# Table tennis ball launcher with recovery net

**Who and why**
Club players and keen home players want to train alone, with varied balls and without stopping to pick them up.

**Play**
- Throws 40 mm balls of 2.7 g at 3 to 12 m/s, with up to 70 rev/s of topspin, backspin, sidespin to either hand, or even mixtures of these.
- Reaches any spot on the far half of the table. Launches from 15° down, for serves, to 35° up, for lobs.
- Feeds 30 to 90 balls a minute. At 60 a minute, each ball may have its own aim, speed and spin.
- Keeps 200 balls going round. Catches returns over the table's full width, up to 350 mm above it.

**Fit**
- Hangs on the end of a standard table, 1,525 mm wide, with a top of 15 to 25 mm. No floor stand, no marks on the surface.
- At most 12 kg without balls. Folds without tools to 450 mm wide or less.
- Runs from our stock adapter: 24 V, 8 A, plug 5.5 × 2.5 mm.

**Handling**
- A hand leaning on the head with 100 N neither damages it nor makes it sag, also with the power off.
- Bears a 20 N pull on the net's outer corner, and all the balls lying on one side.
- A jam at the ball intake is cleared from above with a hand tool.
- Indoor use. Balls and fingers stay out of the moving head.

**Business**
- 2,000 a year for three years.
- Factory cost of 400 euros or less, including the share of tooling.

# The design

## What the throw and the table demand

Two driven wheels throw the ball. At 12 m/s and 70 rev/s, the faster rim must run at 12 + 2π × 70 × 0.02 = 20.8 m/s. For a slow ball with full spin, the other wheel runs backwards.

The net stands 1,370 mm from the table's end. With the pan axis 231 mm behind that end, the corners beside the net lie at atan(762.5 / 1,601) = 25.5°.

A hand on the crown acts 53 mm from the tilt axis: 5.3 N m, or about 5.8 with the head's own weight. It must hold without current.

## Where the balls travel

| Choice | Alternative | Why it loses |
|---|---|---|
| Collect below the table, push a queue of balls up a column | Hopper above the head | Returns land low, so somebody must refill it |
| Two wheels on a frame that rolls | Three fixed wheels | A third motor adds 2.6 A to an estimated peak of 7.4 A, and dropping the roll drive saves 1 A at most; the adapter gives 8 |
| Folding trays beside a small sump | One fixed trough | Over 1,500 mm wide; the limit is 450 |
| Worm box, crank and link for tilt | Stepper and 4:1 gear | 4 × 0.26 = 1.0 N m against 5.8 |

The ball path has a 43 mm bore and bends of 60 mm radius. It runs through the middle of the pan and roll joints, so both are hollow.

## Two hollow joints from one set of parts

Pan and roll share a tube, housing, 80-tooth ring gear and 20-tooth pinion. Each housing holds two 50 × 65 × 7 bearings, their centres 10 mm apart. The leaning hand is up to 99 mm ahead of the pan axis: 9.9 N m / 0.010 m = 990 N per bearing, which is rated at 6.1 kN.

| Axis | Travel | Needed | Drive gives |
|---|---|---|---|
| Pan | ±26° | about 0.2 N m (0.02 kg m² × 10 rad/s²) | 0.5 N m rated, 120°/s |
| Tilt | −20 to +40° | 0.5 N m moving, 5.8 at rest | 1.6 N m rated, 90°/s; 7 × 1.64 = 11.5 N m at rest |
| Roll | −45 to +90° | about 0.1 N m (0.002 kg m² × 40 rad/s²) | 0.28 N m rated, 240°/s |
| Wheels | endless | 20.8 m/s | 8,830 rpm on 55 mm: 25.4 m/s |
| Feed | endless | about 0.3 N m, estimated | 0.5 N m rated, 60 rpm |

The inertias are estimates. Swapping the two wheels' speeds turns topspin into backspin, and one sidespin into the other. So 0° and 90° give the pure spins, and ±45° the even mixtures.

Wheel centres stand 91.5 mm apart, which leaves a gap of 36.5 mm. Slots adjust it from 35 to 38 mm.

## A head that moves round a ball tube

The fixed elbow ends 3 mm before the tilt axis. With the head right down, a gap of about 25 mm opens on the outside of the bend, where the balls press. A PET tongue bridges it.

The shells tilt with the cradle and only the wheel frame rolls inside, so the head's outside never rolls. A silicone bellows closes the neck at every tilt.

## Feeding without arches

A 60 mm drum rolls balls along a rubber pad. The gap is 68.5 − 30 = 38.5 mm, which squeezes the ball by 1.5 mm. A rolling ball moves half the drum's travel: 94 mm a turn, or 2.4 balls. With a fifth lost to slip that is 1.9, so 90 a minute needs 48 rpm.

A soft stirrer breaks the heap above. Stirrer and cover come off upward with three screws.

## Hanging 9 kg on a table's edge

A bracket presses down on the table 18.5 mm inside the edge. Two legs push up underneath, 170 mm inside. With the centre of mass estimated at 200 mm behind the edge, the legs take 88 × 218.5 / 151.5 = 127 N. With the head straight ahead and 16° up, the leaning hand adds about 101 N. That is 114 N each, and the cushion carries 416 N.

At its front saddle a leg bends with 114 × 216 = 24.6 N m. A 12 × 2.5 tube (150 mm³) sees 164 MPa. With the head level and turned 26° aside, the nearer leg takes (127 + 106) / 2 + 100 × 43 / 144 = 146 N, which gives 211 MPa. A 1 mm wall would see 280 even straight ahead, above the 235 of S235 steel. As 235 / 211 is only 1.11, the legs are of E355 steel. At the full 12 kg the nearer leg takes (170 + 106) / 2 + 100 × 43 / 144 = 168 N, or 242 MPa: 355 / 242 = 1.47.

The net's stays reach 703 mm beyond their rest: 20 N × 703 mm on 58 mm³ is 242 MPa in bending alone, and 287 with the twist of 20 N × 512 mm. Mild steel would yield, so they are tempered 42CrMo4, which yields at 900.

## Making 2,000 a year for 400 euros

Moulds pay for the large shells and ball-path parts. Casting dies for the inner plates would have to be paid off by 6,000 robots; laser-cut sheet needs none. One mould makes both trays.

| Pieces | Material | Process and what it asks |
|---|---|---|
| Sump, base, trays, shells, covers, feed bowl, elbow, face ring, bezel | ABS | Moulded; draft, walls of mostly 2.5 to 3 mm. The ball-shaped head splits in two to leave its mould |
| Riser, throat, ball guides, window | PC | Moulded |
| Table bracket | PA6-GF30 | Moulded, ribbed, pin bore reamed |
| Feed rotor, ring gears | Acetal | Moulded |
| Collar, tyres | Silicone | Moulded; tyres cured on their hubs |
| Feed drum | Silicone | Cut from tube |
| Pad, cushion; stirrer | NBR; TPU | Moulded |
| Deck, yokes, top plate, chassis | DC01 steel, zinc | Laser-cut, bent where needed |
| Cradle, wheel frame | 5052 aluminium | Laser-cut; frame bent |
| Ears; crank; link | 6061; 7075; brass | Cut flat, holes reamed |
| Joint tubes and housings, posts, hubs | 6061 aluminium | Turned |
| Bracket pin, trunnions, feed spindle | 303 stainless | Turned |
| Pinions | C360 brass | Turned and hobbed |
| Tongue; ball springs | PET; 301 stainless | Stamped; laser-cut and bent |
| Legs; mast; stays | E355; S235; 42CrMo4 | Tube, bent and painted |

Motors, bearings, torque hinges, clamps, pads and nets are bought.

## Leads, assembly and service

The main board sits in the base. A 5 mm harness climbs beside the riser and passes the pan joint with slack. The wheels' lead leaves the turret in an 11 mm braided loop. Inside the head, a bight pays out for the roll.

Bearing cartridges and the tilt drive are built on the bench. Then come column, riser, feeder, bracket and base. The turret shells and collar go on before the head, and the shoulder covers after it, because its leads plug in through the open shoulder. Trays, stays and nets come last.

## Check against the brief

| Target | Verdict |
|---|---|
| 3 to 12 m/s, 70 rev/s | Rim speed met, 25.4 against 20.8 m/s; slip to be tested. At 8.8 m/s and full spin one wheel must stand still, where its driver gets no back EMF to read; its control needs a solution |
| All named spins | Met: they need 0, 90 and ±45°, and the roll spans −45 to +90°. Mixtures dominated by sidespin are missing on one diagonal |
| Any spot on the far half | Width met by calculation: at 26° a straight ball passes the net line 1,601 × tan 26° = 781 mm from the middle, and the corners lie at 762; 22° would reach only 647. That spares only half a degree, so how straight the robot hangs is to be tested. How close behind the net a ball can land is still to be calculated |
| −15 to +35° | Met: −20 to +40° |
| 90 balls a minute | To be tested |
| New settings at 60 a minute | Tilt's full travel takes 0.67 s plus ramps, the largest wheel change about 0.6 s; to be tested |
| 200 balls | About 75 lie in one layer in each tray, the rest in the sump and in a second layer; to be tested |
| Net | Size met: mouth at least 1,550 mm wide for 1,525, lowest corner 428 mm high for 350. The trays open to 0.4° below level, so toward the table's corners their rims lie up to 640 × tan 0.4° = 4 mm below the surface; opened 2° higher, they would stand up to 18 mm above it and could stop slow rolling balls. Whether balls roll in over floors that slope by only 2.8° near the sump is to be tested |
| Tops of 15 to 25 mm, no marks | Thickness met: pads screw up. At 25 mm their studs sit 31 mm deep in the legs; a 15 mm top takes 10 of these and levelling about 11. Only rubber bears: in the last millimetre at the edge the bracket's ribs and side walls would lie level with it, so they are cut back by 2 mm there; marks to be tested |
| 12 kg | Not shown: 9 to 10 kg estimated without the steel frame, the longer throat and its tilt drive, which together may add 2 at most; to be worked out with these, then weighed |
| 450 mm folded | Met: about 390 mm, with the stays lifted out |
| Adapter | 24 V and plug 5.5 × 2.5 met; 5.1 A rated, 7.4 A peak, estimated; to be tested |
| 100 N on the head | Sag probably missed: sump and base give about 11 mm at the pads under the robot's own weight, and the hand adds about 101 / 127 of that, 9 mm, while it leans. A steel frame from bracket pin to chassis must take the legs' load off the ABS; its size and the legs' own flex have to be worked out within the 2 kg left. With the hand on the crown, worm, pan bearings and legs of E355 hold by calculation; the supplier must confirm the worm, and the whole path is to be tested. On the bezel of a level head the hand asks 11.6 + 0.5 = 12.1 N m, and the worm holds only 7 × 1.73 = 12.1 there, so the tilt drive must be stronger |
| 20 N on the net | Tempered stays hold by calculation; their ABS sockets and rests are to be tested |
| All balls on one side | 5.3 N on a tray; the hinge carries the weight and the stops take the moment; to be tested |
| Jam cleared from above | Met at the intake; the riser comes out only from below |
| Fingers and balls kept out | Missed: through the outlet, 46 mm wide at its narrowest, a finger can reach the pinch of the wheels 44 mm behind it. A returning 40 mm ball fits through too, and a way to keep it out must be found. With the head right down, the soft cuff can also squeeze a finger in a gap of about 8 mm. The throat must grow beyond a finger's reach, which loads the tilt more, and the wheels must stop before a small child's hand, which fits through 46 mm, gets to them; the neck must be set back to leave fingers the usual 25 mm |
| Indoor use | Met: sheet steel is zinced, tubes are painted |
| 400 euros | Not costed: parts, assembly and tooling must be priced; shared joints, one tray mould and untooled sheet serve it |

One weak spot I don't accept: the ABS round the base's front screws works near its lasting limit, so creep must be watched. If it gives, the robot falls, so it can't do without the steel frame.

Weak spots that also stay open: sump and base give about 11 mm at the pads, which are screwed up to level the robot, but only the steel frame stiffens it. The wheel drivers may reach about 111 °C and need better cooling. The stirrer's fingers may flick balls out, so their hardness is still open. There is no emergency button; the rocker switch cuts everything, but sits at the back, so the risk assessment must settle whether a button is added.

## Fingers near the wheels, and a robot hung on plastic

The model that follows has no steel frame, no wheel stop, nothing that keeps returning balls out, no longer throat with a tilt drive to match, and no neck set further back. Until these and the legs' flex are worked out, the robot can't be released, nor can its moulds be ordered.

design.py (build123d, millimetres) builds the pieces and their assembly, and ends with product, the parts list, where each made piece names the folder of its shop programs. Its other words: bodies: what moves as one, the first standing still; joins: how the copies of a body hold; joints: a tree, each at 0 in the pose drawn; stops: copies that meet at the end of a range; loops: pins that close a linkage; couples: gears, screws, belts and cables; followers: pushed along until they touch; cables: drawn only; order: each copy with the way it comes from, and how far; show: about six seconds of the product at work; stands: false if it is held, hung or bolted down; mounted: what a wall, door or bench holds; slings: cloth or cord fast to two bodies; bends: pressed aside as the other moves; limbs: a latch, tab or flap that bends as part of its piece; yearly: how many are made in a year; spec: the ratings, loads, sizes and flows of such a product; drives: what moves each axis; tools: tool points with their payload. Part 1 of 4:

FILE: design.py
import functools
import math

from build123d import *


# Sizes of the fixed parts count from the middle of the table's end line, on the playing surface.
TABLE = 238  # playing surface above the robot's lowest point
TABLE_TOP = 25  # thickest top that the mount takes
BALL = 40  # ITTF ball
WALL, BIG_WALL, SHEET, BEND, PCB = 2.5, 3, 3, 3, 1.6
DRAFT, FINE_DRAFT = 1, 0.6
PRESS, GRIP = 0.02, 0.09  # interference in metal, and in plastics
PILOT, BIG_PILOT, M3_CLEAR, M4_CLEAR, M5_CLEAR, M3_SINK = 2.3, 2.8, 3.4, 4.5, 5.5, 6.72
BOSS, INSERT, INSERT_BOSS, WELL, WELL_BORE, WELL_FLOOR, NEST = 6.4, 4, 7.6, 10.5, 6.5, 3.5, 1.2  # screw bosses of the half shells

PAN, PAN_RANGE = -10, (-26, 26)
TILT, TILT_RANGE, TILT_OVERRUN = 16, (-20, 40), 2
ROLL_RANGE, ROLL_OVERRUN = (-45, 90), 3  # 135 in all
TRAY_RISE = -0.4  # open trays sink a little, so that their rims stay below the playing surface

# Ball path
BORE, PIPE, PATH_R = 43, 47, 60
COLUMN_Y, PIVOT_Z, ELBOW_GAP = 231, 247, 3
ELBOW_TURN = 90 - TILT
PIVOT_Y = -PATH_R * (1 - math.cos(math.radians(ELBOW_TURN))) - ELBOW_GAP * math.cos(math.radians(TILT))
ELBOW_Z = PIVOT_Z - PATH_R * math.sin(math.radians(ELBOW_TURN)) - ELBOW_GAP * math.sin(math.radians(TILT))
PIVOT = (PIVOT_Y, PIVOT_Z)
ELBOW_BEVEL = 4.5  # the mouth leans back, so that the bore stays 42 wide with the head right down
NOZZLE_Y, NOZZLE_Z = -100, -125
BEAM, BEAM_X = (-12, -5), 23.5  # the beam passes beside the axis, where touching balls leave a gap of 8
RISER_EARS = [(27, 48), (27, -24), (1.5, -126.5)]
RISER_TABS = [(-34, 0), (34, 0)]
ELBOW_EARS = [(-27.5, 122), (27.5, 136.5), (22.2, 218.4)]
TONGUE, TONGUE_V, TONGUE_BACK, TONGUE_ROOT = (10, 68, 0.5), 20.5, -38, 16

# Sump, trays and base
SUMP_X, SUMP_FRONT, SUMP_BACK, SUMP_Z, SUMP_CORNER = 160, 5, 302, -108, 6
TROUGH_FRONT = [(70, 38), (112, 26), (180, 26)]
TROUGH_BACK = [(50, 241), (112, 256), (180, 256)]
FLOOR_Z, FLOOR_SLOPE, DISH_R, DISH_SLOPE, SUMP_SPRUE = -95, 4, 145, 9, (34, 150)  # the floor is steeper round the feeder
COLUMN_R, TOWER_Z = 50, -42
LUG_X, LUG_W, LUG_Y, LUG_H, PIN, PIN_AT = 58.5, 19, (8, 37), 25, 10, (25, 13)
TAIL_Z, TAIL_T, BRACKET_RIBS = -40, 4.5, (-24, 0, 24)
CUSHION_Y, CUSHION_T, CUSHION_KEY = (-36, -1), 4, (12, 11)
TRAY_Y, TRAY_TIP, TRAY_HALF, TRAY_RIM, TRAY_WALL = 141, 640, 115, 16, 2.8
HINGE_X, HINGE_Z, HINGE_PIN, ARM_Y, ARM_W, POCKET_Z, TRAY_STOP_Z = 125, -8.5, 6, 125, 12, -19, -60
TORQUE_D, TORQUE_BARREL, TORQUE_SHAFT = 10, 28, 13  # friction insert of each tray's rear hinge
TRAY_ROOT = SUMP_X - HINGE_X + 1
TRAY_FLOOR = [(TRAY_ROOT - 20, -67.5), (195, -57.5), (TRAY_TIP, -11.5)]
TRAY_SLOTS, TIP_SLOTS, TRAY_NOTCH = [70 + 104 * k for k in range(6)], (-82, 82), (7, -52, -19)
BASE_Z, BASE_FLANGE, BASE_CORNER, BASE_DRAFT = -222, 17, 40, 3
BASE_SCREWS = [(s * 152, y) for s in (-1, 1) for y in (50, 141, 232)]
HANGER, HANGER_RIB, HANGER_GAP, HANGER_DROP = BASE_SCREWS[3], 2.4, 9, 35  # the legs pull the base down at its front screws, so ribs brace these
CHASSIS_T, CHASSIS_BARS, CLINCH_HOLE = 2, (46, 260), 6.4  # legs and mast are held close to the base's front and back walls
LEG_X, LEG_D, SADDLE_HOLES, SADDLE_T = 72, 12, [(-16, 0), (16, 0)], 2
LEG_Z, LEG_BEND, PAD_Y = BASE_Z - LEG_D / 2, 36, -170
LEG = [(0, CHASSIS_BARS[1] + 12, LEG_Z), (0, -60, LEG_Z), (0, PAD_Y, LEG_Z + 110), (0, PAD_Y, -58)]
SOCKET_X, SWITCH_X, PANEL_Z = 60, 100, -160

# Feeder
FEED, FEED_BEARING = (-49, 114), (16, 5)  # bearing 688
BOWL_R, BOWL_TOP, BOWL_FLOOR, DISC_R, DISC_Z = 71.3, -108, -151, 69, -146
BOWL_EARS = [(81, a) for a in (110, 195, 325)]
DRUM, DRUM_BORE, DRUM_Z, DRUM_H, PAD_R = 60, 50, -141, 30, 68.5
FEED_MOTOR_HOLES = [(s * 13.42, y) for s in (-1, 1) for y in (0.75, -14.75)]  # 37 mm gear motor, circle of 31
FEED_COVER, FEED_COVER_SCREWS, RAMP = (-40, 78), [(64, -30), (64, 70)], (28, 8)
SPINDLE_D, SPINDLE_HUB, SPINDLE_BORE, SPINDLE_Z, SPINDLE_TURN = 8, 14, 6, (-146.5, -120, -75), -55  # its foot, shoulder and top
SPINDLE_SOCKET, SPINDLE_GRUB_Z, CROSS_PIN, CROSS_PIN_Z = 15, -139, (3, 20), -116
STIRRER_R, STIRRER_Z, STIRRER_HUB, FINGER_H, STIRRER_SCREW_Z = 72, -89, 9, 11, -82

# Column
SEAM_Z, FLARE_Z, FLARE_R = 69, 50, 57
WINDOW_W, WINDOW_Z, WINDOW_H, LENS_Z, LENS_H, WINDOW_FLOOR = 22, 4, 82, 9.3, 71, 45.5
POST_D, POST_R, POST_SPIGOT = 12, 31.5, 8
COLUMN_SCREWS = [(s * 38, z) for s in (-1, 1) for z in (-22, 22)]
HARNESS_WAY, TOWER_RIB_Z = (-6, 40), -72

# Hollow joint of pan and roll, measured along its axis
BEARING_D, BEARING_OD, BEARING_W = 50, 65, 7  # bearing 6810
HOUSING_SEAT = BEARING_OD - PRESS
PLATE_U, HOUSING_U, HOUSING_END, HOUSING_D = 11, 14, 31, 84
TUBE_U, TUBE_BORE, FLANGE_U, WEB_U, GEAR_U, GEAR_END, FLANGE_D, SPIGOT = 9, 43.5, 33, 37, 32, 39.5, 67, 48
CLIP_GROOVE, CLIP_T = 47, 2  # DIN 471
MODULE, GEAR_TEETH, PINION_TEETH, BACKLASH = 1, 80, 20, 0.1
MOTOR_AT = (0, MODULE * (GEAR_TEETH + PINION_TEETH) / 2)
PINION_U, PINION_FACE, PINION_HUB, PINION_BORE, GRUB_U = 22, (31.5, 38.5), 13, 5, 27
HOUSING_X, HOUSING_V, FLANGE_R, PLATE_BORE = 34.3, 14, 29.5, 66
DOWEL, DOWEL_HOLE, DOWEL_LENGTH, DOWELS, SLIP = 3, 3.1, 10, [(-37.5, 0), (37.5, 0)], 0.03
HOUSING_SCREWS = [(s * HOUSING_X, t * HOUSING_V) for s in (-1, 1) for t in (-1, 1)]
NEMA, NEMA_PILOT, NEMA_HOLES = 42.3, 22, [(s * 15.5, t * 15.5) for s in (-1, 1) for t in (-1, 1)]  # NEMA 17 face
MOTOR_SCREWS = [(x, MOTOR_AT[1] + y) for x, y in NEMA_HOLES]
HOME_SENSOR = (-31, 37)
STOP_R, STOP_ANGLE, STOP_SWING, STOP_SLEEVE = 48, 34, 33, 25  # the pan's stop meets its notch 1.5 degrees past the range
PAN_Z = SEAM_Z + GEAR_END
DECK_Z, RISER_TOP, ELBOW_FOOT = PAN_Z - PLATE_U, SEAM_Z - SHEET - 0.3, PAN_Z - TUBE_U + 0.5

# Turret. A row is a section: its front point y, z, its back point y, z, its half width, and how full it is.
BOWL = [(-57, 69.5, 66, 69.5, 57, 2), (-58, 75, 81, 75.5, 70, 2.1), (-61, 94, 94, 88, 90, 2.3), (-67, 124, 100, 103, 104, 2.5)]
BOWL_WALL = [(3.5, 2), (2.2, 1.8), (2.4, 1.4), (3.4, -0.4)]  # the inside of each row: set in, and raised
NECK = [BOWL[-1], (-62, 126, 104, 120, 92, 2.65), (-51, 132, 102, 140, 68, 2.7), (-44, 144, 91, 171, 62, 2.3), (-41, 163, 71, 215, 61, 2.3), (-37, 177, 51, 248, 60, 2.3)]
NECK_WALL = [BOWL_WALL[-1], (2.2, -2), (2.3, -1.2), (2.5, -0.4), (2.5, -0.2), (2.5, 0)]
NECK_SPIGOT, NECK_BARB, CUFF_WALL, CUFF_STRETCH = 5, 1.2, 1.6, 0.4
FOLDS, FOLD_DEPTH, FOLD_WALL = 3, (9, 7, 15), 1
SHOULDER_AT, SHOULDER_TOE, SHOULDER_SIZE = (80, 20, 163), 6, (57, 37)
SHOULDER = [(-57, -16), (-55, 6), (-43, 24), (-24, 34), (-2, 36), (19, 33), (40, 26), (55, 11), (54, -11), (38, -26), (18, -33), (-4, -36), (-26, -37), (-47, -35)]
COVER_IN, COVER_T, LEDGE_IN, RIBS, RIB_PITCH, RIB_H, RIB_SLOPE = 4, 2, 7, 24, 3.1, 0.4, 3
TURRET_SCREWS = [(-55, 107), (88, 100), (62, 208)]
TURRET_PEGS = [(-33, 112), (30, 205)]
LOOP_D, GROMMET_HOLE, TURRET_GROMMET = 11, 13, (-60, 88.5)

# Tilt drive
YOKE_X, FOOT_X, FOOT_HALF, FOOT_HOLE = 25, 53, 21, 4.2
YOKE = [(-41, 104), (-41, 128), (-25, 140), (-25, 198), (-54, 241), (-54, 252), (-26, 270), (-12, 270), (32, 222), (48, 184), (48, 108)]
FOOT_SCREWS, FOOT_RELIEFS = [(45, -14), (45, 14)], HOUSING_SCREWS[2:]
LINK_X, EAR_T, ROCKER, ROCKER_ANGLE, CRANK, CRANK_ANGLE, LINK_PIN = 28.4, 5, 30, 4, 18, 8, 5
EAR_X, EAR_SEAT, EAR_SCREWS, EAR_THREAD, CRANK_HUB = HOUSING_X - EAR_T / 2, 15 - PRESS / 2, [(s * HOUSING_V, EAR_T / 2) for s in (-1, 1)], 11, 9
TILT_SHAFT, GEARBOX_X = (-4, 161), 38
GEARBOX_HOLES = [(y, z) for y in (-12, 28) for z in (-15, 15)]
HALL_ANGLE, HALL_HOLES, MAGNET, MAGNET_R = -21, (41, 48), 4, 20  # the switch is on from 35 degrees to the upper stop, so home is always sought upward
HORN, HORN_V = (22, 8), (-26, 27)  # the yokes' lower and upper stop, and where they meet the cradle

# Head, measured from the tilt axis: u along the shot, v up
HEAD_R, HEAD_U, FACE_U, HEAD_EDGE = 91, 53, 108, 2
FACE_R, FACE_FLAT, BEZEL_R, BEZEL_H, KNURLS, KNURL_H, THROAT_R, THROAT_KEY = 65, 63, 34.5, 8, 72, 0.45, 27.5, 3
FACE_BACK, FACE_INSIDE, FACE_LIP = FACE_U - 5.2, FACE_U - 2.6, 3
BEZEL_SCREWS = [(31, a) for a in (0, 120, 240)]
COWL_FRONT, COWL_BACK, COWL_CUT, COWL_BLEND = (87, 22), (79, -62), 32, 25
NAPE_SPAN, NAPE_HALF = (-155, -30), 57  # the collar's opening in the head's back, measured from the cowl's top
WING_X, WING_V = (55, 73), 19  # the cradle's wings, which carry the shells
HEAD_SCREWS = [(-74, 93.5), (74, 93.5), (66, -32)]
WHEEL, WHEEL_W, HUB_D, WHEEL_GAP, WHEEL_U = 55, 14, 45, 36.5, 72
WHEEL_V = (WHEEL + WHEEL_GAP) / 2
FRAME_X, FRAME_HALF, FRAME_LOBE, BELL_H, LEAD_EYE = -35, 52, 18, 25, (22, -42)
FRAME_U = GEAR_END + SHEET / 2
STOP_ARM, STOP_ARM_W, STOP_RIB_AT, HEAD_RIB = 85, 8, (75, 8), 1.8  # an arm of the wheel frame meets a rib in either shell
WHEEL_LEAD, HEAD_LEAD, TIE_W, TIE_T, TIE_HEAD, TIE_WEB = 3, 4, 2.5, 1, (5, 3.1, 4.7), 3  # ties keep the leads off the wheels
TIE_X, TIE_EDGES = (-12, 12), {1: 66, -1: FRAME_HALF}  # the upper edge stands out, so that its ties pass outside the pinion
LEAD_HOLD, TIE_PEG = (45, -66, 40), 10  # where the head lead is tied in the right shell, and how far its peg runs on
GUIDE_R, GUIDE_HALF, THROAT_U, GUIDE_HOLES = 22, 16.5, 92, [(27, -9), (27, 9)]
OUTRUNNER_HOLES = [(12.5, 45 + 90 * k) for k in range(4)]
BELL_HOLES = [(6, 45 + 90 * k) for k in range(4)]
SPRING_V, SPRING_W, SPRING_T, SPRING_ANGLE, SPRING_LEG, SPRING_R = 31, 8, 0.2, 70, 11, 1

# Boards: length, width, holes and plugs in the board's own plane
MAIN_BOARD, MAIN_AT = (100, 70), (80, 192, BASE_Z + 14)
MAIN_HOLES = [(s * 45, t * 30) for s in (-1, 1) for t in (-1, 1)]
MAIN_PLUGS = {"supply": (-12, 28), "switch": (0, 28), "harness": (-43, 0), "feed": (-28, -28), "beam": (-10, -28)}
AXIS_BOARD, AXIS_AT, STANDOFF = (84, 76), (24, 146), 7
AXIS_HOLES = [(x, t * 33) for x in (-17, 37) for t in (-1, 1)]
AXIS_PLUGS = {"harness": (1, -12), "head": (36, -18), "pan": (-35, -16), "pan home": (-35, -1), "tilt": (-35, 14), "roll": (-4, 31), "roll home": (10, 31), "tilt home": (23, 31)}
WHEEL_BOARD, WHEEL_BOARD_X = (36, 72), 46
WHEEL_HOLES = [(-12, -31), (-12, 31), (13, 0)]
WHEEL_PLUGS = {"loop": (-12, 0), "upper": (6, 31), "lower": (6, -31)}

# Net and its frame
MAST_D, MAST_BEND, STAY_D, STAY_BEND, STAY_AT = 14, 50, 10, 30, (172, 310)
SOCKET_BORE, SOCKET_Z, STAY_FOOT_X, STAY_REST_X, STAY_CRANK_Z = STAY_D + 0.3, (-104, -46), 63, 138, -15
MAST_Z = BASE_Z - MAST_D / 2
NET_Y, NET_FOOT, MESH, TWINE, NET_T, BINDING = 390, 8, 30, 1.2, 1, 6
MAST_Y = NET_Y - (MAST_D + 3 * NET_T) / 2
NET_APEX, NET_RIDGE, NET_CORNER = (0, 0, 618), (0, NET_Y, 498), (750, NET_Y, 428)
NET_TIP, NET_HEEL, NET_TOE = (850, 115), (790, NET_Y, 5), (775, 30, 5)
NET_ROLL = (34, 12)  # the side nets, which tie to the table's net posts, rolled up

# Where the groups stand
ROOT = Pos(0, 0, TABLE)
COLUMN = ROOT * Pos(0, COLUMN_Y)
TURRET = COLUMN * Rot(0, 0, PAN)
HEAD_IN_TURRET = Location((0, *PIVOT), (ELBOW_TURN, 0, 0))
HEAD = TURRET * HEAD_IN_TURRET
PAN_JOINT = TURRET * Location((0, 0, PAN_Z), (0, 180, 0))
PAN_TUBE = PAN_JOINT * Rot(0, 0, PAN + 45)
FEEDER = ROOT * Pos(*FEED)
SPINDLE = FEEDER * Rot(0, 0, SPINDLE_TURN)
SIDE = Plane.YZ.location  # sketches in y and z, built along x
ACROSS = Plane.XZ.location  # sketches in x and z, built along -y
FLIP = Rot(180, 0, 0)


def tan(angle):
    return math.tan(math.radians(angle))


def polar(radius, angle, about=(0, 0)):
    return (about[0] + radius * math.cos(math.radians(angle)), about[1] + radius * math.sin(math.radians(angle)))


def circle_of(places, about=(0, 0)):
    return [polar(r, a, about) for r, a in places]


def shifted(spots, by):
    return [(x + by[0], y + by[1]) for x, y in spots]


POSTS = circle_of([(POST_R, 45 + 90 * k) for k in range(4)])
FLANGE_SCREWS = circle_of([(FLANGE_R, 45 + 90 * k) for k in range(4)])
TOP_SCREWS = circle_of([(FLANGE_R, 90 * k) for k in range(4)])
ROCKER_PIN = polar(ROCKER, ROCKER_ANGLE, PIVOT)
CRANK_PIN = polar(CRANK, CRANK_ANGLE, TILT_SHAFT)
EAR_PIN, EAR_MAGNET = (polar(r, ROCKER_ANGLE + TILT) for r in (ROCKER, MAGNET_R))
LINK = math.dist(ROCKER_PIN, CRANK_PIN)
LINK_ANGLE = math.degrees(math.atan2(ROCKER_PIN[1] - CRANK_PIN[1], ROCKER_PIN[0] - CRANK_PIN[0]))
AXIS_POSTS = [(AXIS_AT[0] - x, AXIS_AT[1] + y) for x, y in AXIS_HOLES]
WHEEL_POSTS = shifted(WHEEL_HOLES, (WHEEL_BOARD_X, 0))
SPRING_SCREWS = [(0, s * SPRING_V) for s in (1, -1)]
GUIDE_SCREWS = [(s * x, y) for s in (1, -1) for x, y in GUIDE_HOLES]
HALL_SCREWS = circle_of([(r, HALL_ANGLE) for r in HALL_HOLES], PIVOT)
CENTRE = [(0, 0)]


# ---------------------------------------------------------------- features

def pegs(spots, root, tip, d, draft=FINE_DRAFT, at=Location()):
    """Round bosses, or the pins that core them: d at the tip, growing toward the root."""
    long, way = abs(tip - root), math.copysign(1, root - tip)
    planes = [Plane((x, y, tip), x_dir=(0.6, 0.8, 0), z_dir=(0, 0, way)) for x, y in spots]
    return [at * (Solid.make_cone(d / 2, d / 2 + long * tan(draft), long, p) if draft else Solid.make_cylinder(d / 2, long, p)) for p in planes]


def cores_from(spots, mouth, end, d, at=Location()):
    """Core pins that are d across at the mouth."""
    return pegs(spots, mouth, end, d - 2 * abs(end - mouth) * tan(FINE_DRAFT), at=at)


def holes(spots, start, end, d, at=Location()):
    add(pegs(spots, start, end, d, 0, at), mode=Mode.SUBTRACT)


def prism(sketch, start, end, draft=0, at=Location()):
    """The sketch drawn out from start to end, where it is smaller by the draft."""
    face = Pos(0, 0, start) * sketch.faces()[0]
    face = face if face.normal_at().Z * (end - start) > 0 else -face
    return at * (Solid.extrude_taper(face, (0, 0, end - start), draft) if draft else Solid.extrude(face, (0, 0, end - start)))


def outline(points, radius=0):
    with BuildSketch() as sketch:
        with BuildLine():
            Polyline(*points, close=True)
        make_face()
        if radius:
            fillet(sketch.vertices(), radius)
    return sketch.sketch


def oblong(x0, x1, y0, y1, radius=0):
    (x0, x1), (y0, y1) = sorted((x0, x1)), sorted((y0, y1))
    return outline([(x0, y0), (x1, y0), (x1, y1), (x0, y1)], radius)


def slot(centre, long, wide, angle=0):
    with BuildSketch() as sketch:
        with Locations(centre):
            SlotOverall(long, wide, rotation=angle)
    return sketch.sketch


def turned(profile, at=Location()):
    """A profile of (radius, height) points, or a sketch of them, revolved about z."""
    sketch = outline(profile) if isinstance(profile, list) else profile
    return at * Solid.revolve(Plane.YZ * sketch.faces()[0], 360, Axis.Z)


def screw_wells(spots, reach, at):
    """Sunk screw seats of a half shell, whose mouths nest on the other half's bosses: what is added, and what is then taken away."""
    cores = pegs(spots, reach, WELL_FLOOR, WELL_BORE, at=at) + pegs(spots, -1, NEST, INSERT_BOSS + 0.2, at=at)
    return pegs(spots, reach, 0, WELL, at=at), cores + pegs(spots, 0, WELL_FLOOR + 1, 3.2, 0, at)


def screw_bosses(spots, reach, at):
    """The hollow bosses that hold those screws' inserts."""
    return [boss.cut(core) for boss, core in zip(pegs(spots, reach, -NEST, INSERT_BOSS, at=at), cores_from(spots, -NEST, reach, INSERT, at))], []


def gear_outline(teeth):
    """Involute teeth of 20 degrees, one of them on +x."""
    pitch = MODULE * teeth / 2
    base, root, tip = pitch * math.cos(math.radians(20)), pitch - 1.25 * MODULE, pitch + MODULE
    involute = lambda r: math.tan(math.acos(base / r)) - math.acos(base / r)
    half = lambda r: math.degrees((math.pi * MODULE / 2 - BACKLASH) / (2 * pitch) + involute(pitch) - involute(max(r, base)))
    radii, step = (max(root, base), pitch, tip), 360 / teeth
    edges = []
    for k in range(teeth):
        for way in (-1, 1):
            edges.append(Edge.make_three_point_arc(*(polar(r, k * step + way * half(r)) for r in radii)))
            if base > root:
                edges.append(Edge.make_line(*(polar(r, k * step + way * half(base)) for r in (root, base))))
        edges.append(Edge.make_three_point_arc(*(polar(tip, k * step + way * half(tip)) for way in (-1, 0, 1))))
        edges.append(Edge.make_line(polar(root, k * step + half(root)), polar(root, (k + 1) * step - half(root))))
    return Face(Wire(edges))


def bent_tube(points, d, wall, radius):
    with BuildPart() as tube:
        with BuildLine() as path:
            FilletPolyline(*points, radius=radius)
        with BuildSketch(Plane(points[0], z_dir=Vector(points[1]) - Vector(points[0]))):
            Circle(d / 2)
            Circle(d / 2 - wall, mode=Mode.SUBTRACT)
        sweep(path=path.wire())
    return tube.part


def mirrored(piece):
    with BuildPart() as other:
        add(piece.mirror(Plane.YZ))
    return other.part


# ---------------------------------------------------------------- turret shells

def row_plane(row):
    front, back = Vector(0, *row[:2]), Vector(0, *row[2:4])
    return Plane((front + back) / 2, x_dir=(1, 0, 0), z_dir=Vector(1, 0, 0).cross(back - front))


def ring(row, inset=0.0, lift=0.0):
    """The outline of a row, set in and raised along its own normal."""
    wide, long, full = row[4] - inset, math.dist(row[:2], row[2:4]) / 2 - inset, row[5]
    ways = [polar(1, 180 + 22.5 * k) for k in range(16)]
    points = [Vector(wide * c, long * s) / (abs(c) ** full + abs(s) ** full) ** (1 / full) for c, s in ways]
    return row_plane(row).offset(lift) * Wire([Edge.make_spline(points, periodic=True, parameters=list(range(17)))])


SHOULDER_FACE = Pos(*SHOULDER_AT) * Rot(0, 0, -SHOULDER_TOE) * SIDE


def shoulder_ring(inset, depth=0.0, lean=0.0):
    """The shoulder's outline in the plane of its face, set in and sunk; with lean it sinks along the shell's pull."""
    points = [(a * (1 - inset / SHOULDER_SIZE[0]) - depth * tan(lean), b * (1 - inset / SHOULDER_SIZE[1]), -depth) for a, b in SHOULDER]
    loop = Edge.make_spline(points, periodic=True, parameters=list(range(len(points) + 1)))
    return Wire([loop.trim(0, 0.5), loop.trim(0.5, 1)])


def skinned(runs):
    """A solid that is smooth through each run of rings, with a crease from run to run."""
    sides = [face for run in runs for face in Solid.make_loft(run).faces() if face.geom_type != GeomType.PLANE]
    return Solid(Shell([Face(runs[0][0]), *sides, Face(runs[-1][-1])]))


def shoulder_body(inset, sunk, edge):
    wall = [(inset - k / 2, sunk + edge + 17 * k) for k in (3, 2, 1, 0)]
    blend = [(inset + edge - a, sunk + edge - b) for a, b in circle_of([(edge, 22.5 * k) for k in range(5)])]
    return SHOULDER_FACE * skinned([[shoulder_ring(*step, SHOULDER_TOE) for step in run] for run in [wall] + [blend] * (edge > 0)])


def shoulder_pocket(inset, deep):
    return SHOULDER_FACE * Solid.extrude(Face(shoulder_ring(inset, deep, SHOULDER_TOE)), Vector(tan(SHOULDER_TOE), 0, 1) * (deep + 1))


def torso(depth):
    """Bowl, neck and spigot as one body: depth 0 is the outside, 1 the room, which runs past both open ends."""
    bowl, neck = ([ring(row, depth * inset, depth * lift) for row, (inset, lift) in zip(*rows)] for rows in ((BOWL, BOWL_WALL), (NECK, NECK_WALL)))
    foot = [ring(BOWL[0], BOWL_WALL[0][0], BOWL_WALL[0][1] - k) for k in (3, 2, 1, 0)]
    spigot = [ring(NECK[-1], depth * WALL - NECK_BARB * k / 3, (NECK_SPIGOT + depth) * k / 3) for k in range(4)]
    return skinned([foot] * depth + [bowl, neck, spigot])


@functools.cache
def turret_bodies():
    """The right half of the turret as a solid, and the room inside it."""
    shoulder = shoulder_body(0, 0, 3).cut(shoulder_pocket(COVER_IN - 0.2, COVER_T))
    shoulder_room = shoulder_body(WALL, COVER_T + 2, 0).fuse(shoulder_pocket(LEDGE_IN, COVER_T + 3))
    return torso(0).split(Plane.YZ).fuse(shoulder), torso(1).split(Plane.YZ.offset(-3)).fuse(shoulder_room)


TURRET_GROMMET_AT = Location((0, *TURRET_GROMMET), (98, 0, 0))


def grommet_hole(at):
    return pegs(CENTRE, 5, -7, GROMMET_HOLE, 0, at)


TURRET_ENDS = [Plane(row_plane(BOWL[0]).location * Pos(0, 0, 0.05) * Rot(0, -FINE_DRAFT, 0)),
               Plane(row_plane(NECK[-1]).location * Pos(0, 0, NECK_SPIGOT - 0.05) * Rot(0, 180 + FINE_DRAFT, 0))]


def crosses(spots, root, tip, across):
    """Pegs of two crossed ribs."""
    with BuildSketch() as cross:
        Rectangle(across, 1.3 + 2 * (root - YOKE_X) * tan(FINE_DRAFT))
        add(cross.sketch, rotation=90)
    return [prism(Pos(*spot) * cross.sketch, root, tip, FINE_DRAFT, SIDE) for spot in spots]


def turret_shell(fixings):
    skin, room = turret_bodies()
    bosses, cores = fixings(TURRET_SCREWS, 70, SIDE)
    with BuildPart() as shell:
        add(skin.cut(room.cut(*bosses, *cover_catches(), *crosses(TURRET_PEGS, 110, YOKE_X + SHEET, 12))), clean=False)
        add(crosses(TURRET_PEGS, YOKE_X + SHEET, YOKE_X + 0.5, 6.8), clean=False)
        if fixings is screw_bosses:
            add(screw_bosses(TURRET_SCREWS, 0, SIDE)[0], clean=False)
        add([*cores, *grommet_hole(TURRET_GROMMET_AT), *(end * prism(oblong(-80, 80, -80, 80), 0, -3) for end in TURRET_ENDS)], mode=Mode.SUBTRACT)
    return shell.part


def make_right_turret_shell():
    return turret_shell(screw_bosses)


def make_left_turret_shell():
    return mirrored(turret_shell(screw_wells))


COVER_HOOKS, HOOK_W, HOOK_DEPTH = [(-6, 1), (-22, -1)], 7, 11  # place along the shoulder, and the edge that it catches


def cover_hook_places():
    ledge = shoulder_ring(LEDGE_IN + 0.7)
    places = []
    for along, edge in COVER_HOOKS:
        t = min((k / 200 for k in range(200) if (ledge @ (k / 200)).Y * edge > 0), key=lambda t: abs((ledge @ t).X - along))
        places.append(Location(ledge @ t, (0, 0, 90 - 90 * edge)))
    return places


def cover_catches():
    """Lugs that run in from the shoulder's ledge, for the hooks to catch behind."""
    spots = [((SHOULDER_FACE * place).position, edge) for place, (_, edge) in zip(cover_hook_places(), COVER_HOOKS)]
    lugs = [prism(oblong(p.Y - 5, p.Y + 6.5, p.Z, p.Z + 2.4 * edge), p.X, p.X - HOOK_DEPTH - 2, FINE_DRAFT, SIDE) for p, edge in spots]
    return [lug.split(Plane(SHOULDER_FACE).offset(-HOOK_DEPTH)) for lug in lugs]


@functools.cache
def make_right_shoulder_cover():
    with BuildPart() as cover:
        with BuildSketch(mode=Mode.PRIVATE) as section:
            with BuildLine():
                steps = [(k - RIBS - 0.5) * RIB_PITCH / 2 for k in range(2 * RIBS + 2)]
                for k, (a, b) in enumerate(zip(steps, steps[1:])):
                    SagittaArc((a, RIB_H), (b, RIB_H), RIB_H / 2 * (-1) ** (k + RIBS))
                Polyline((steps[-1], RIB_H), (steps[-1], -COVER_T), (steps[0], -COVER_T), (steps[0], RIB_H))
            make_face()
        add(prism(section.sketch, -70, 70, at=Rot(0, 0, RIB_SLOPE) * SIDE))
        add(prism(oblong(-7, 60, -1.5 * RIB_PITCH, 1.5 * RIB_PITCH), 0, 2, at=Rot(0, 0, RIB_SLOPE)), mode=Mode.SUBTRACT)  # plain field
        add(prism(Face(shoulder_ring(COVER_IN + 0.15)), -COVER_T - 1, 2), mode=Mode.INTERSECT)
        barb = outline([(-1.6, -1.9), (-0.2, -1.9), *shifted([(-0.25, 0.1), (0.7, -0.6), (0.7, -0.9), (-0.5, -3.3), (-1.35, -3.3)], (0, -HOOK_DEPTH))])  # ramped both ways
        add([prism(barb, -HOOK_W / 2, HOOK_W / 2, at=place * SIDE) for place in cover_hook_places()])
        add(prism(oblong(HOOK_W, HOOK_W + 8, 1.8, 8), -COVER_T - 1, 2, at=cover_hook_places()[1]), mode=Mode.SUBTRACT)  # pry notch in the lower edge
    return cover.part


def make_left_shoulder_cover():
    return mirrored(make_right_shoulder_cover())


COLLAR_AT = row_plane(NECK[-1]).location
HEAD_BACK = Location((0, *COWL_BACK), (-COWL_CUT, 0, 0))


def nape_row(frame):
    front, back = ((frame * HEAD_BACK * Pos(0, along)).position for along in NAPE_SPAN)
    return (front.Y, front.Z, back.Y, back.Z, NAPE_HALF, NECK[-1][5])


def fold_ring(share, inset):
    """A section of the bellows, at a share of the way from its cuff to the head: fat crests between narrow roots."""
    phase = math.tau * FOLDS * share
    along, deep = (phase + 0.35 * math.sin(phase) + 0.3 * math.sin(2 * phase)) / (math.tau * FOLDS), (1 - math.cos(phase)) / 2
    slope = math.atan2(2.2 * math.sin(phase), 1 + 0.35 * math.cos(phase) + 0.6 * math.cos(2 * phase))
    row = [a + (b - a) * along for a, b in zip(NECK[-1], nape_row(HEAD_IN_TURRET))]
    lie = math.degrees(math.atan2(row[3] - row[1], row[2] - row[0]))
    front, side, back = (deep * depth for depth in FOLD_DEPTH)
    row = (*polar(front, lie, row[:2]), *polar(-back, lie, row[2:4]), row[4] - side, row[5])
    cuff = CUFF_STRETCH - CUFF_WALL - NECK_BARB
    return ring(row, cuff * (1 - along) + inset * math.cos(slope), (NECK_SPIGOT + 1) * (1 - along) - 2 * along - inset * math.sin(slope))


def collar_body(inset, cuff, lip):
    """Cuff and lip are steps of inset and lift, on the neck and on the head's back."""
    folds = [[fold_ring((half + k / 6) / (2 * FOLDS), inset) for k in range(7)] for half in range(2 * FOLDS)]
    cuff = [ring(NECK[-1], *step) for step in cuff] + folds[0][:1]
    lip = folds[-1][-1:] + [ring(nape_row(HEAD_IN_TURRET), *step) for step in lip]
    return COLLAR_AT.inverse() * skinned([*zip(cuff, cuff[1:]), *folds, *zip(lip, lip[1:])])


def collar_bodies():
    """The collar as a solid, and the room inside it, which runs past both ends."""
    lip = [(-3, -1.4), (-3, 0.2), (0, 0.3), (0, WALL + 0.3), (-2.5, WALL + 0.4), (-2.2, WALL + 1.8)]
    seat = [(CUFF_STRETCH + 0.2, -1), (CUFF_STRETCH - NECK_BARB, NECK_SPIGOT)]
    return collar_body(0, [(CUFF_STRETCH - CUFF_WALL, 0)], lip), collar_body(FOLD_WALL, seat, [(CUFF_WALL, WALL + 3)])


def make_collar():
    """A bellows that shuts the neck at every tilt: its cuff is stretched over the neck's barb, and the head shells close in the groove of its lip."""
    skin, room = collar_bodies()
    with BuildPart() as collar:
        add(skin, clean=False)
        add(room, mode=Mode.SUBTRACT, clean=False)
    return collar.part


# ---------------------------------------------------------------- head shells

HEAD_GROMMET_AT = Location((0, -HEAD_R, HEAD_U), (90, 0, 0))
HEAD_ENDS = [Plane(HEAD_BACK * Rot(0, -FINE_DRAFT, 0)), Plane(Location((0, 0, FACE_U), (0, 180 + FINE_DRAFT, 0)))]


def head_body(inset):
    """The ball and the cowl that grows out of it, between the slanted back and the face."""
    lean = math.degrees(math.atan2(COWL_FRONT[1] - COWL_BACK[1], COWL_FRONT[0] - COWL_BACK[0]))
    back, front = shifted([polar(-10, lean, COWL_BACK), polar(20, lean, COWL_FRONT)], (-inset, 0))
    with BuildSketch() as profile:
        with Locations((0, HEAD_U)):
            Circle(HEAD_R - inset)
        Polygon((0, back[1]), back, front, (0, front[1]), align=None)
        split(bisect_by=Plane.YZ)
        fillet(profile.vertices().sort_by_distance(COWL_FRONT)[0], COWL_BLEND + inset)
    with BuildPart() as body:
        add(turned(profile.sketch, Rot(0, 0, 90)))
        for end in HEAD_ENDS:
            split(bisect_by=end.offset(inset))
        if not inset:
            fillet(body.faces().filter_by(GeomType.PLANE).edges(), HEAD_EDGE)
    return body.part


def face_outline(grow):
    with BuildSketch() as sketch:
        Circle(FACE_R + grow)
        Rectangle(3 * FACE_R, 2 * (FACE_FLAT + grow), mode=Mode.INTERSECT)
    return sketch.sketch


def face_opening():
    flats = oblong(-FACE_FLAT - 0.4, FACE_FLAT + 0.4, 0, 2 * FACE_U)
    return pegs(CENTRE, FACE_U - 9, FACE_U + 1, 2 * FACE_R + 0.4, 0)[0] & prism(flats, -5, HEAD_R, FINE_DRAFT, SIDE)


def head_slab(back, back_lean, front, front_lean):
    """All between two cross planes that lean by so many drafts away from the seam."""
    far = HEAD_R + 9
    corners = [(x, u + lean * x * tan(FINE_DRAFT)) for x, u, lean in ((-5, back, back_lean), (far, back, back_lean), (far, front, front_lean), (-5, front, front_lean))]
    return prism(outline(corners), -far, far, at=ACROSS)


def nape_opening():
    row = nape_row(Location())
    return Solid.extrude(Face(ring(row, 0, -1)), row_plane(row).z_dir * (WALL + 3))


def wing_socket():
    """It closes on the cradle's wing as the wing's tip meets a rib."""
    mouth, tip = WING_X[0] + 3, WING_X[1]
    section = lambda grow: oblong(-WING_V - grow, WING_V + grow, PLATE_U - grow, HOUSING_U + grow)
    core = prism(section((tip - mouth) * tan(FINE_DRAFT)), mouth, HEAD_R, FINE_DRAFT, SIDE)
    rib = prism(oblong(-1, 1, PLATE_U - 1, HOUSING_U + 1), HEAD_R, tip, FINE_DRAFT, SIDE)
    return prism(section(2.3), HEAD_R, mouth, FINE_DRAFT, SIDE).cut(core.cut(rib))


def stop_rib():
    """The wheel frame's arm lands flat on its slanted edge."""
    (x, v), half_swing = STOP_RIB_AT, (ROLL_RANGE[1] - ROLL_RANGE[0]) / 2 + ROLL_OVERRUN
    rib = prism(oblong(v, HEAD_R / 2, FRAME_U - HEAD_RIB / 2, FRAME_U + HEAD_RIB / 2), x, HEAD_R, -FINE_DRAFT, SIDE)
    return rib.split(Plane(Rot(0, 0, -half_swing) * SIDE).offset(STOP_ARM_W / 2))


def tie_peg():
    """The head lead is tied along it; a web stands it off the side wall."""
    (x, v, u), taper = LEAD_HOLD, TIE_PEG * tan(FINE_DRAFT)
    top, half = u - HEAD_LEAD / 2, HEAD_RIB / 2 - taper
    rib = prism(oblong(v - half, v + half, top - 3 * TIE_WEB, top - taper), x - TIE_PEG, HEAD_R, -FINE_DRAFT, SIDE)
    return rib.cut(prism(oblong(v - HEAD_RIB, v + HEAD_RIB, 0, top - TIE_WEB + taper), x - TIE_PEG, x + TIE_W, FINE_DRAFT, SIDE))


def head_shell(fixings, *holders):
    """The shells tilt with the cradle; the wheel frame rolls inside them"""
    seats = [SIDE * Pos(v, u) * Rot(0, 0, -math.degrees(math.atan2(v, u - HEAD_U))) for v, u in HEAD_SCREWS]
    bosses, cores = (sum(solids, []) for solids in zip(*(fixings(CENTRE, HEAD_R, seat) for seat in seats)))
    bosses += [prism(oblong(-2.9, 2.9, 2.15, 8), 0, HEAD_R, -FINE_DRAFT, seat) for seat in seats[:2]]  # ties from the front bosses to the wall
    with BuildPart() as room:
        add(head_body(WALL))
        add(head_slab(FACE_U - 7.2, -1, FACE_U - 6, 1), mode=Mode.SUBTRACT)  # the rib behind the face ring
        add([*bosses, wing_socket(), stop_rib(), *holders], mode=Mode.SUBTRACT)
    with BuildPart() as shell:
        add(head_body(0))
        split(bisect_by=Plane.YZ)  # two halves, so that the ball leaves its mould
        add(room.part, mode=Mode.SUBTRACT)
        if fixings is screw_bosses:
            add([screw_bosses(CENTRE, 0, seat)[0][0] for seat in seats])
        add([*cores, face_opening(), nape_opening(), *grommet_hole(HEAD_GROMMET_AT)], mode=Mode.SUBTRACT)
    return shell.part


def make_right_head_shell():
    return head_shell(screw_bosses, tie_peg())


def make_left_head_shell():
    return mirrored(head_shell(screw_wells))


def make_face_ring():
    with BuildPart() as face:
        add(prism(face_outline(0), FACE_BACK, FACE_U - 0.5, DRAFT))
        add(prism(face_outline(FACE_LIP), FACE_BACK, FACE_BACK + 1.9, DRAFT))  # flange, caught in the shells' groove
        add(prism(face_outline(-2.2), FACE_BACK, FACE_INSIDE, DRAFT), mode=Mode.SUBTRACT)
        holes(CENTRE, FACE_BACK, FACE_U, 2 * THROAT_R + 0.4)
        holes(circle_of(BEZEL_SCREWS), FACE_BACK, FACE_U, 2.4)
        add(prism(oblong(-THROAT_R - 1.6, 0, -THROAT_KEY / 2 - 0.05, THROAT_KEY / 2 + 0.05), FACE_BACK, FACE_U), mode=Mode.SUBTRACT)
        with Locations(*[(0, s * (FACE_FLAT - 1.5), FACE_U - 0.5) for s in (-1, 1)]):
            Box(1.4, 4, 1, mode=Mode.SUBTRACT)  # sighting marks
    return face.part


def make_bezel():
    back, front = FACE_U - 0.5, FACE_U + BEZEL_H
    step = 360 / KNURLS
    with BuildPart() as bezel:
        waves = [[(BEZEL_R - KNURL_H / 2 + rise, (k / 2 + a) * step) for rise, a in ((0, -0.25), (KNURL_H / 2 * (-1) ** k, 0), (0, 0.25))] for k in range(2 * KNURLS)]
        add(Solid.make_loft([Wire([Edge.make_three_point_arc(*((*polar(r - lean, a), u) for r, a in wave)) for wave in waves]) for u, lean in ((back, 0), (front - 1.5, 0.12))], True))
        add(pegs(CENTRE, back, front, 2 * BEZEL_R - 2))
        fillet(bezel.edges().group_by(Axis.Z)[-1], 1.2)
        add(pegs(CENTRE, back, front, 2 * THROAT_R + 0.2), mode=Mode.SUBTRACT)
        add(pegs(CENTRE, back, back + 1.5, 2 * THROAT_R + 3.2), mode=Mode.SUBTRACT)  # seat of the throat's flange
        with BuildSketch(mode=Mode.PRIVATE) as core:
            SlotArc(Edge.make_circle(31.3, start_angle=8, end_angle=112), 2.4)
        add([prism(core.sketch, back, front - 2.5, 2, Rot(0, 0, a)) for _, a in BEZEL_SCREWS], mode=Mode.SUBTRACT)
        add(cores_from(circle_of(BEZEL_SCREWS), back, front - 2.5, 1.75), mode=Mode.SUBTRACT)
    return bezel.part


THROAT_BORE = [(GUIDE_R + 1, THROAT_U), (THROAT_R - 1, FACE_U + BEZEL_H)]


def make_throat():
    seat, (r, back) = FACE_U - 0.5, THROAT_BORE[0]
    with BuildPart() as throat:
        add(turned([*THROAT_BORE, (THROAT_R - 0.1, FACE_U + BEZEL_H), (THROAT_R, seat + 1.5), (THROAT_R + 1.4, seat + 1.5), (THROAT_R + 1.45, seat),
                    (THROAT_R - 0.3, seat), (r + 1.5, back)]))
        add(prism(oblong(-THROAT_R - 1.3, 1.5 - THROAT_R, -THROAT_KEY / 2, THROAT_KEY / 2), seat, seat - 2))
    return throat.part


# ---------------------------------------------------------------- column

def column_body(inset, past=0):
    r, top = COLUMN_R - inset, SEAM_Z - 0.5
    with BuildSketch() as profile:
        with BuildLine():
            Polyline((FLARE_R - inset, top - SHEET), (FLARE_R - inset, top + past), (0, top + past), (0, TOWER_Z - past), (r, TOWER_Z - past), (r, FLARE_Z - 6 + inset / 2))
            TangentArc((r, FLARE_Z - 6 + inset / 2), (FLARE_R - inset, top - SHEET), tangent=(0, 1))
        make_face()
    return turned(profile.sketch)


COLUMN_ENDS = [Plane((0, 0, z), z_dir=(0, tan(FINE_DRAFT), up)) for z, up in ((TOWER_Z, 1), (SEAM_Z - 0.5, -1))]


def column_shell(fixings):
    """The half toward the table."""
    bosses, cores = fixings(COLUMN_SCREWS, COLUMN_R, ACROSS)
    post = POSTS[0][0]
    with BuildPart() as shell:
        add(column_body(0, 1))
        add(column_body(WALL, 1), mode=Mode.SUBTRACT)
        for plane in (Plane.XZ, *COLUMN_ENDS):
            split(bisect_by=plane)
        forks = [prism(oblong(s * post - 9, s * post + 9, TOWER_Z + 3, TOWER_Z + 5), COLUMN_R, post + 1, FINE_DRAFT, ACROSS) for s in (-1, 1)]
        add([rib & column_body(WALL / 2) for rib in bosses + forks])
        holes(POSTS, TOWER_Z, TOWER_Z + 8, POST_D + 0.1)
        add(cores, mode=Mode.SUBTRACT)
    return shell.part


def make_front_column_shell():
    with BuildPart() as shell:
        add(column_shell(screw_bosses))
        add(prism(slot((0, WINDOW_Z), WINDOW_H + 4, WINDOW_W + 4, 90), COLUMN_R + 1, WINDOW_FLOOR - 2, DRAFT, ACROSS) & column_body(WALL / 2))
        add(prism(slot((0, WINDOW_Z), WINDOW_H + 0.4, WINDOW_W + 0.4, 90), COLUMN_R + 1, WINDOW_FLOOR, 2, ACROSS), mode=Mode.SUBTRACT)
        add(prism(slot((0, LENS_Z), LENS_H - 5, WINDOW_W - 5, 90), WINDOW_FLOOR - 3, WINDOW_FLOOR + 1, DRAFT, ACROSS), mode=Mode.SUBTRACT)
    return shell.part


def make_rear_column_shell():
    return column_shell(screw_wells)


def make_window():
    with BuildPart() as window:
        extrude(slot((0, 0), LENS_H, WINDOW_W - 0.3, 90), WALL, taper=2)
        fillet(window.edges().group_by(Axis.Z)[-1], 1)
    return window.part


# ---------------------------------------------------------------- sump, trays, base and mount

def sump_outline(inset, corner=SUMP_CORNER):
    return oblong(inset - SUMP_X, SUMP_X - inset, SUMP_FRONT + inset, SUMP_BACK - inset, corner - inset)


SUMP_FLARE = SUMP_Z * tan(DRAFT)
DISH_FOOT = BOWL_R + 2


def floor_z(radius):
    return FLOOR_Z + (min(radius, DISH_R) - DISH_FOOT) * tan(DISH_SLOPE) + max(radius - DISH_R, 0) * tan(FLOOR_SLOPE)


def trough(grow):
    """The room for the balls: it slopes to the feeder and passes round the column's foot."""
    front = [(x, y - grow) for x, y in TROUGH_FRONT]
    back = [(x, y + grow) for x, y in TROUGH_BACK]
    half = front + back[::-1]
    tower = [(0, COLUMN_Y)]
    with BuildPart() as room:
        add(prism(outline(half + [(-x, y) for x, y in half[::-1]], 15), 1, SUMP_Z, DRAFT))
        add(turned([(0, FLOOR_Z - grow), *[(r, floor_z(r) - grow) for r in (DISH_FOOT, DISH_R, 400)], (400, 5), (0, 5)], Pos(*FEED)), mode=Mode.INTERSECT)
        add(pegs(tower, SUMP_Z, TOWER_Z - grow, 2 * (COLUMN_R - grow), DRAFT), mode=Mode.SUBTRACT)
        add(pegs(tower, 1, TOWER_Z - grow, 2 * (COLUMN_R + grow) + 1, DRAFT))
    return room.part


def lug(x, inset):
    with BuildPart() as block:
        add(prism(oblong(x - LUG_W / 2 + inset, x + LUG_W / 2 - inset, LUG_Y[0] + inset, LUG_Y[1] - inset), -inset - 1, LUG_H - inset, DRAFT))
        fillet(block.edges().filter_by(Axis.X).group_by(Axis.Z)[-1], 11 - inset)
        if not inset:
            fillet([edge for edge in block.edges() if abs(edge.center().X - x) > 1 and edge.center().Z > 0], 1.5)
    return block.part


def hinge_pockets(grow):
    wide = ARM_W / 2 + 0.6 + grow
    return [prism(oblong(s * (HINGE_X - 12.5 - grow), s * (SUMP_X + 20), y - wide, y + wide), 1, POCKET_Z - grow, DRAFT) for s in (-1, 1) for y in (TRAY_Y - ARM_Y, TRAY_Y + ARM_Y)]


STAYS = [(s * STAY_FOOT_X, STAY_AT[1]) for s in (1, -1)]
HINGE_HOLES = [(s * HINGE_X, HINGE_Z) for s in (-1, 1)]
HINGE_SPAN = (SUMP_FRONT - 1, TROUGH_FRONT[-1][1] + 1)
TORQUE_SEAT, TORQUE_Y = (SUMP_BACK + 1, TRAY_Y + ARM_Y + ARM_W / 2), SUMP_BACK - TORQUE_BARREL - 0.5
HEM_LIP, HEM_SLOTS = [(32, 285), (74, 280.5), (106, 265)], [[(36, 278.5), (47, 278), (59, 277)], [(67, 275.5), (82, 271), (96, 264.5)]]

TRAY_HINGE = Pos(HINGE_X, 0, HINGE_Z) * Rot(0, -TRAY_RISE, 0)
TRAY_SIDES = [Pos(0, TRAY_Y) * Rot(0, 0, turn) for turn in (0, 180)]
TRAY_ROOT_FACE = Plane((TRAY_ROOT, 0, -HINGE_Z), z_dir=(1, 0, tan(DRAFT)))


def tray_stops():
    """The ends of an open tray's walls butt on these, 51.5 below its hinge"""
    blocks = [prism(oblong(SUMP_X - 3, SUMP_X + 9, s * (TRAY_HALF - 4.5), s * (TRAY_HALF + 1)), SUMP_Z, TRAY_STOP_Z, FINE_DRAFT) for s in (-1, 1)]
    return [side * block.split(Plane(TRAY_HINGE * TRAY_ROOT_FACE.location), Keep.BOTTOM) for side in TRAY_SIDES for block in blocks]


def curved_slots(points, wide):
    """A slot along an arc through three points, and its mirror image."""
    with BuildSketch() as sketch:
        for side in (-1, 1):
            SlotArc(Edge.make_three_point_arc(*((side * x, y) for x, y in points)), wide)
    return sketch.faces()


def stay_holders():
    """A socket for each stay's foot and a notched fin for its crank: the stay can't turn, and lifts out for packing"""
    y, r, bed = STAY_AT[1], SOCKET_BORE / 2, STAY_CRANK_Z - STAY_D / 2
    fins = [prism(oblong(x - 2.4, x + 2.4, SUMP_BACK - 2, y + 18), SUMP_Z, STAY_CRANK_Z + 9, FINE_DRAFT) for x in (-STAY_REST_X, STAY_REST_X)]
    notch = prism(outline([(y - r + 0.1, bed), (y + r - 0.1, bed), (y + r + 0.6, 2), (y - r - 0.6, 2)], 4.5), -SUMP_X, SUMP_X, at=SIDE)
    webs = [prism(oblong(x - 6, x + 6, SUMP_BACK - 2, y), SUMP_Z, SOCKET_Z[1], FINE_DRAFT) for x, _ in STAYS]
    return pegs(STAYS, SUMP_Z, SOCKET_Z[1], SOCKET_BORE + 5.2) + webs + [fin.cut(notch) for fin in fins]


@functools.cache
def sump_moulding():
    tower, deck, fixings = Pos(0, COLUMN_Y), TOWER_Z - BIG_WALL, BASE_SCREWS + circle_of(BOWL_EARS, FEED)
    ledge = FLOOR_Z - BIG_WALL
    with BuildSketch() as keyhole:
        Circle(PIPE / 2 + 0.3)
        Rectangle(19, HARNESS_WAY[1] + 4, align=(Align.CENTER, Align.MIN))  # the leads pass with their plugs on
        with Locations((0, BEAM[0])):
            Rectangle(2 * BEAM_X + 4, 8)
    with BuildPart() as underside:
        add(prism(sump_outline(SUMP_FLARE + BIG_WALL), SUMP_Z, -BIG_WALL, DRAFT))
        add([trough(BIG_WALL), *hinge_pockets(BIG_WALL + 1)], mode=Mode.SUBTRACT)
        add([lug(s * LUG_X, 3.5) for s in (-1, 1)])
        bosses = zip(pegs(fixings, FLOOR_Z + 20, SUMP_Z, 7.5), cores_from(fixings, SUMP_Z, FLOOR_Z + 20, BIG_PILOT))
        add([boss.cut(core) for boss, core in bosses] + pegs([SUMP_SPRUE], FLOOR_Z, SUMP_Z, 4), mode=Mode.SUBTRACT)
        for span in ((TROUGH_FRONT[-1][1] - HANGER[1], -2), (2, BASE_SCREWS[4][1] - HANGER[1] - 2)):
            brace = prism(oblong(-HANGER_RIB / 2, HANGER_RIB / 2, *span), FLOOR_Z + 20, SUMP_Z, FINE_DRAFT, Pos(*HANGER))
            add([brace, brace.mirror(Plane.YZ)], mode=Mode.SUBTRACT)  # from the front bosses to the trough's front wall and to the middle bosses
        ribs = [s * (LUG_X + t * (LUG_W / 2 - 1.5)) for s in (-1, 1) for t in (-1, 1)] + list(BRACKET_RIBS)
        add([prism(oblong(x - 1.2, x + 1.2, 0, 45), 0, -45, FINE_DRAFT) for x in ribs], mode=Mode.SUBTRACT)
        gussets = [oblong(x + s * 8 - 1.5, x + s * 8 + 1.5, math.copysign(21, y), math.copysign(75, y)) for x, y in POSTS for s in (-1, 1)]
        add([prism(gusset, 0, TOWER_RIB_Z, FINE_DRAFT, tower) for gusset in gussets], mode=Mode.SUBTRACT)  # two ribs under each post
        add([prism(oblong(x - 1.6, x + 1.6, TROUGH_BACK[0][1], SUMP_BACK + 2), 0, SOCKET_Z[0] + 10, FINE_DRAFT) for x, _ in STAYS], mode=Mode.SUBTRACT)
        webs = [oblong(x - 11, x + 11, TORQUE_Y + y - 1.6, TORQUE_Y + y + 1.6) for x, _ in HINGE_HOLES for y in (10, 18)]
        add([prism(web, 0, POCKET_Z, FINE_DRAFT) for web in webs], mode=Mode.SUBTRACT)  # they lead and grip the friction inserts
    with BuildPart() as sump:
        add(prism(sump_outline(SUMP_FLARE), SUMP_Z, 0, DRAFT))
        fillet(sump.edges().group_by(Axis.Z)[-1], 2)
        add([trough(0), *hinge_pockets(0)], mode=Mode.SUBTRACT)
        add([lug(s * LUG_X, 0) for s in (-1, 1)])
        add([prism(lip, 0, 4, 8) for lip in curved_slots(HEM_LIP, 4)])  # lips and slots for the net's hem
        add(stay_holders() + tray_stops())
        add([underside.part, *(prism(opening, -BIG_WALL, 1) for points in HEM_SLOTS for opening in curved_slots(points, 4))], mode=Mode.SUBTRACT)
        add(pegs(RISER_TABS, TOWER_Z - 1, TOWER_Z + 6, BOSS, at=tower))
        add([prism(oblong(r, BOWL_R + 8, -1.8, 1.8), ledge + 1.5, ledge - 5, DRAFT, Pos(*FEED) * Rot(0, 0, a)) for r, a in FEED_COVER_SCREWS])
        add(pegs(circle_of(FEED_COVER_SCREWS, FEED), ledge, ledge - 6, INSERT_BOSS + 1, DRAFT))  # the feed cover lies on these
        holes([FEED], ledge, FLOOR_Z + 1, 2 * BOWL_R)
        add(cores_from(circle_of(FEED_COVER_SCREWS, FEED), ledge, ledge - 6, INSERT), mode=Mode.SUBTRACT)
        add(prism(keyhole.sketch, deck - 1, TOWER_Z + 1, at=tower), mode=Mode.SUBTRACT)
        holes(POSTS, deck, TOWER_Z, POST_SPIGOT + 0.2, tower)
        holes(RISER_TABS, deck, TOWER_Z + 6, PILOT, tower)
        add(cores_from(STAYS, *SOCKET_Z[::-1], STAY_D - 0.2) + cores_from(STAYS, SOCKET_Z[0], SUMP_Z, 6), mode=Mode.SUBTRACT)
    return sump.part


def reamed_seat(d, depth, at):
    return turned([(0, -1), (d / 2, -1), (d / 2, depth - 0.06), (0, depth + 0.3 * d - 0.06)], at)


def make_sump():
    with BuildPart() as sump:
        add(sump_moulding())
        holes([PIN_AT], -SUMP_X / 2, SUMP_X / 2, PIN + 0.1, SIDE)
        add([reamed_seat(SOCKET_BORE, SOCKET_Z[1] - SOCKET_Z[0], Pos(*spot, SOCKET_Z[1]) * FLIP) for spot in STAYS], mode=Mode.SUBTRACT)
        holes(HINGE_HOLES, -TORQUE_SEAT[0], -TORQUE_SEAT[1], TORQUE_D - GRIP, ACROSS)
        holes(HINGE_HOLES, -HINGE_SPAN[0], -HINGE_SPAN[1], HINGE_PIN + 0.2, ACROSS)
    return sump.part


def tray_body(grow):
    """The room in a tray, from the hinge's axis."""
    rim = -HINGE_Z
    with BuildPart() as body:
        add(prism(oblong(0, TRAY_TIP - TRAY_RIM + grow, -TRAY_HALF - grow, TRAY_HALF + grow, 12 + grow), rim + 1, -90, 3))
        floor = [(x, z - grow) for x, z in TRAY_FLOOR]
        add(prism(outline([*floor, (TRAY_TIP, rim + 1 - grow), (floor[0][0], rim + 1 - grow)]), -150, 150, at=ACROSS), mode=Mode.INTERSECT)
        floors = [face for face in body.faces() if face.normal_at().Z < -0.9]
        fillet([e for face in floors for e in face.edges() if abs(e.center().Y) > 1 or e.center().X > TRAY_TIP / 2], 5 + grow)
    return body.part


def tray_grip(inset):
    with BuildPart() as grip:
        add(prism(oblong(TRAY_TIP - 34 + inset, TRAY_TIP - 15 - 0.7 * inset, inset - 52, 52 - inset), -18.5, 9 - HINGE_Z - inset, DRAFT))
        fillet(grip.edges().filter_by(Axis.X).group_by(Axis.Z)[-1], 8 - inset)
        if not inset:
            fillet([edge for edge in grip.edges() if abs((edge % 0.5).X) < 0.5 and edge.center().Z > -17.5], 3)
    return grip.part


def tray_notches():
    """The rounded reliefs in the ends of the walls; a slide forms each."""
    deep, low, high = TRAY_NOTCH
    notch = outline([(-60, low - 4), (TRAY_ROOT + deep, low), (TRAY_ROOT + deep, high), (-60, high + 4)], 5)
    return [prism(notch, s * (TRAY_HALF - 6), s * (TRAY_HALF + 3), at=ACROSS) for s in (-1, 1)]
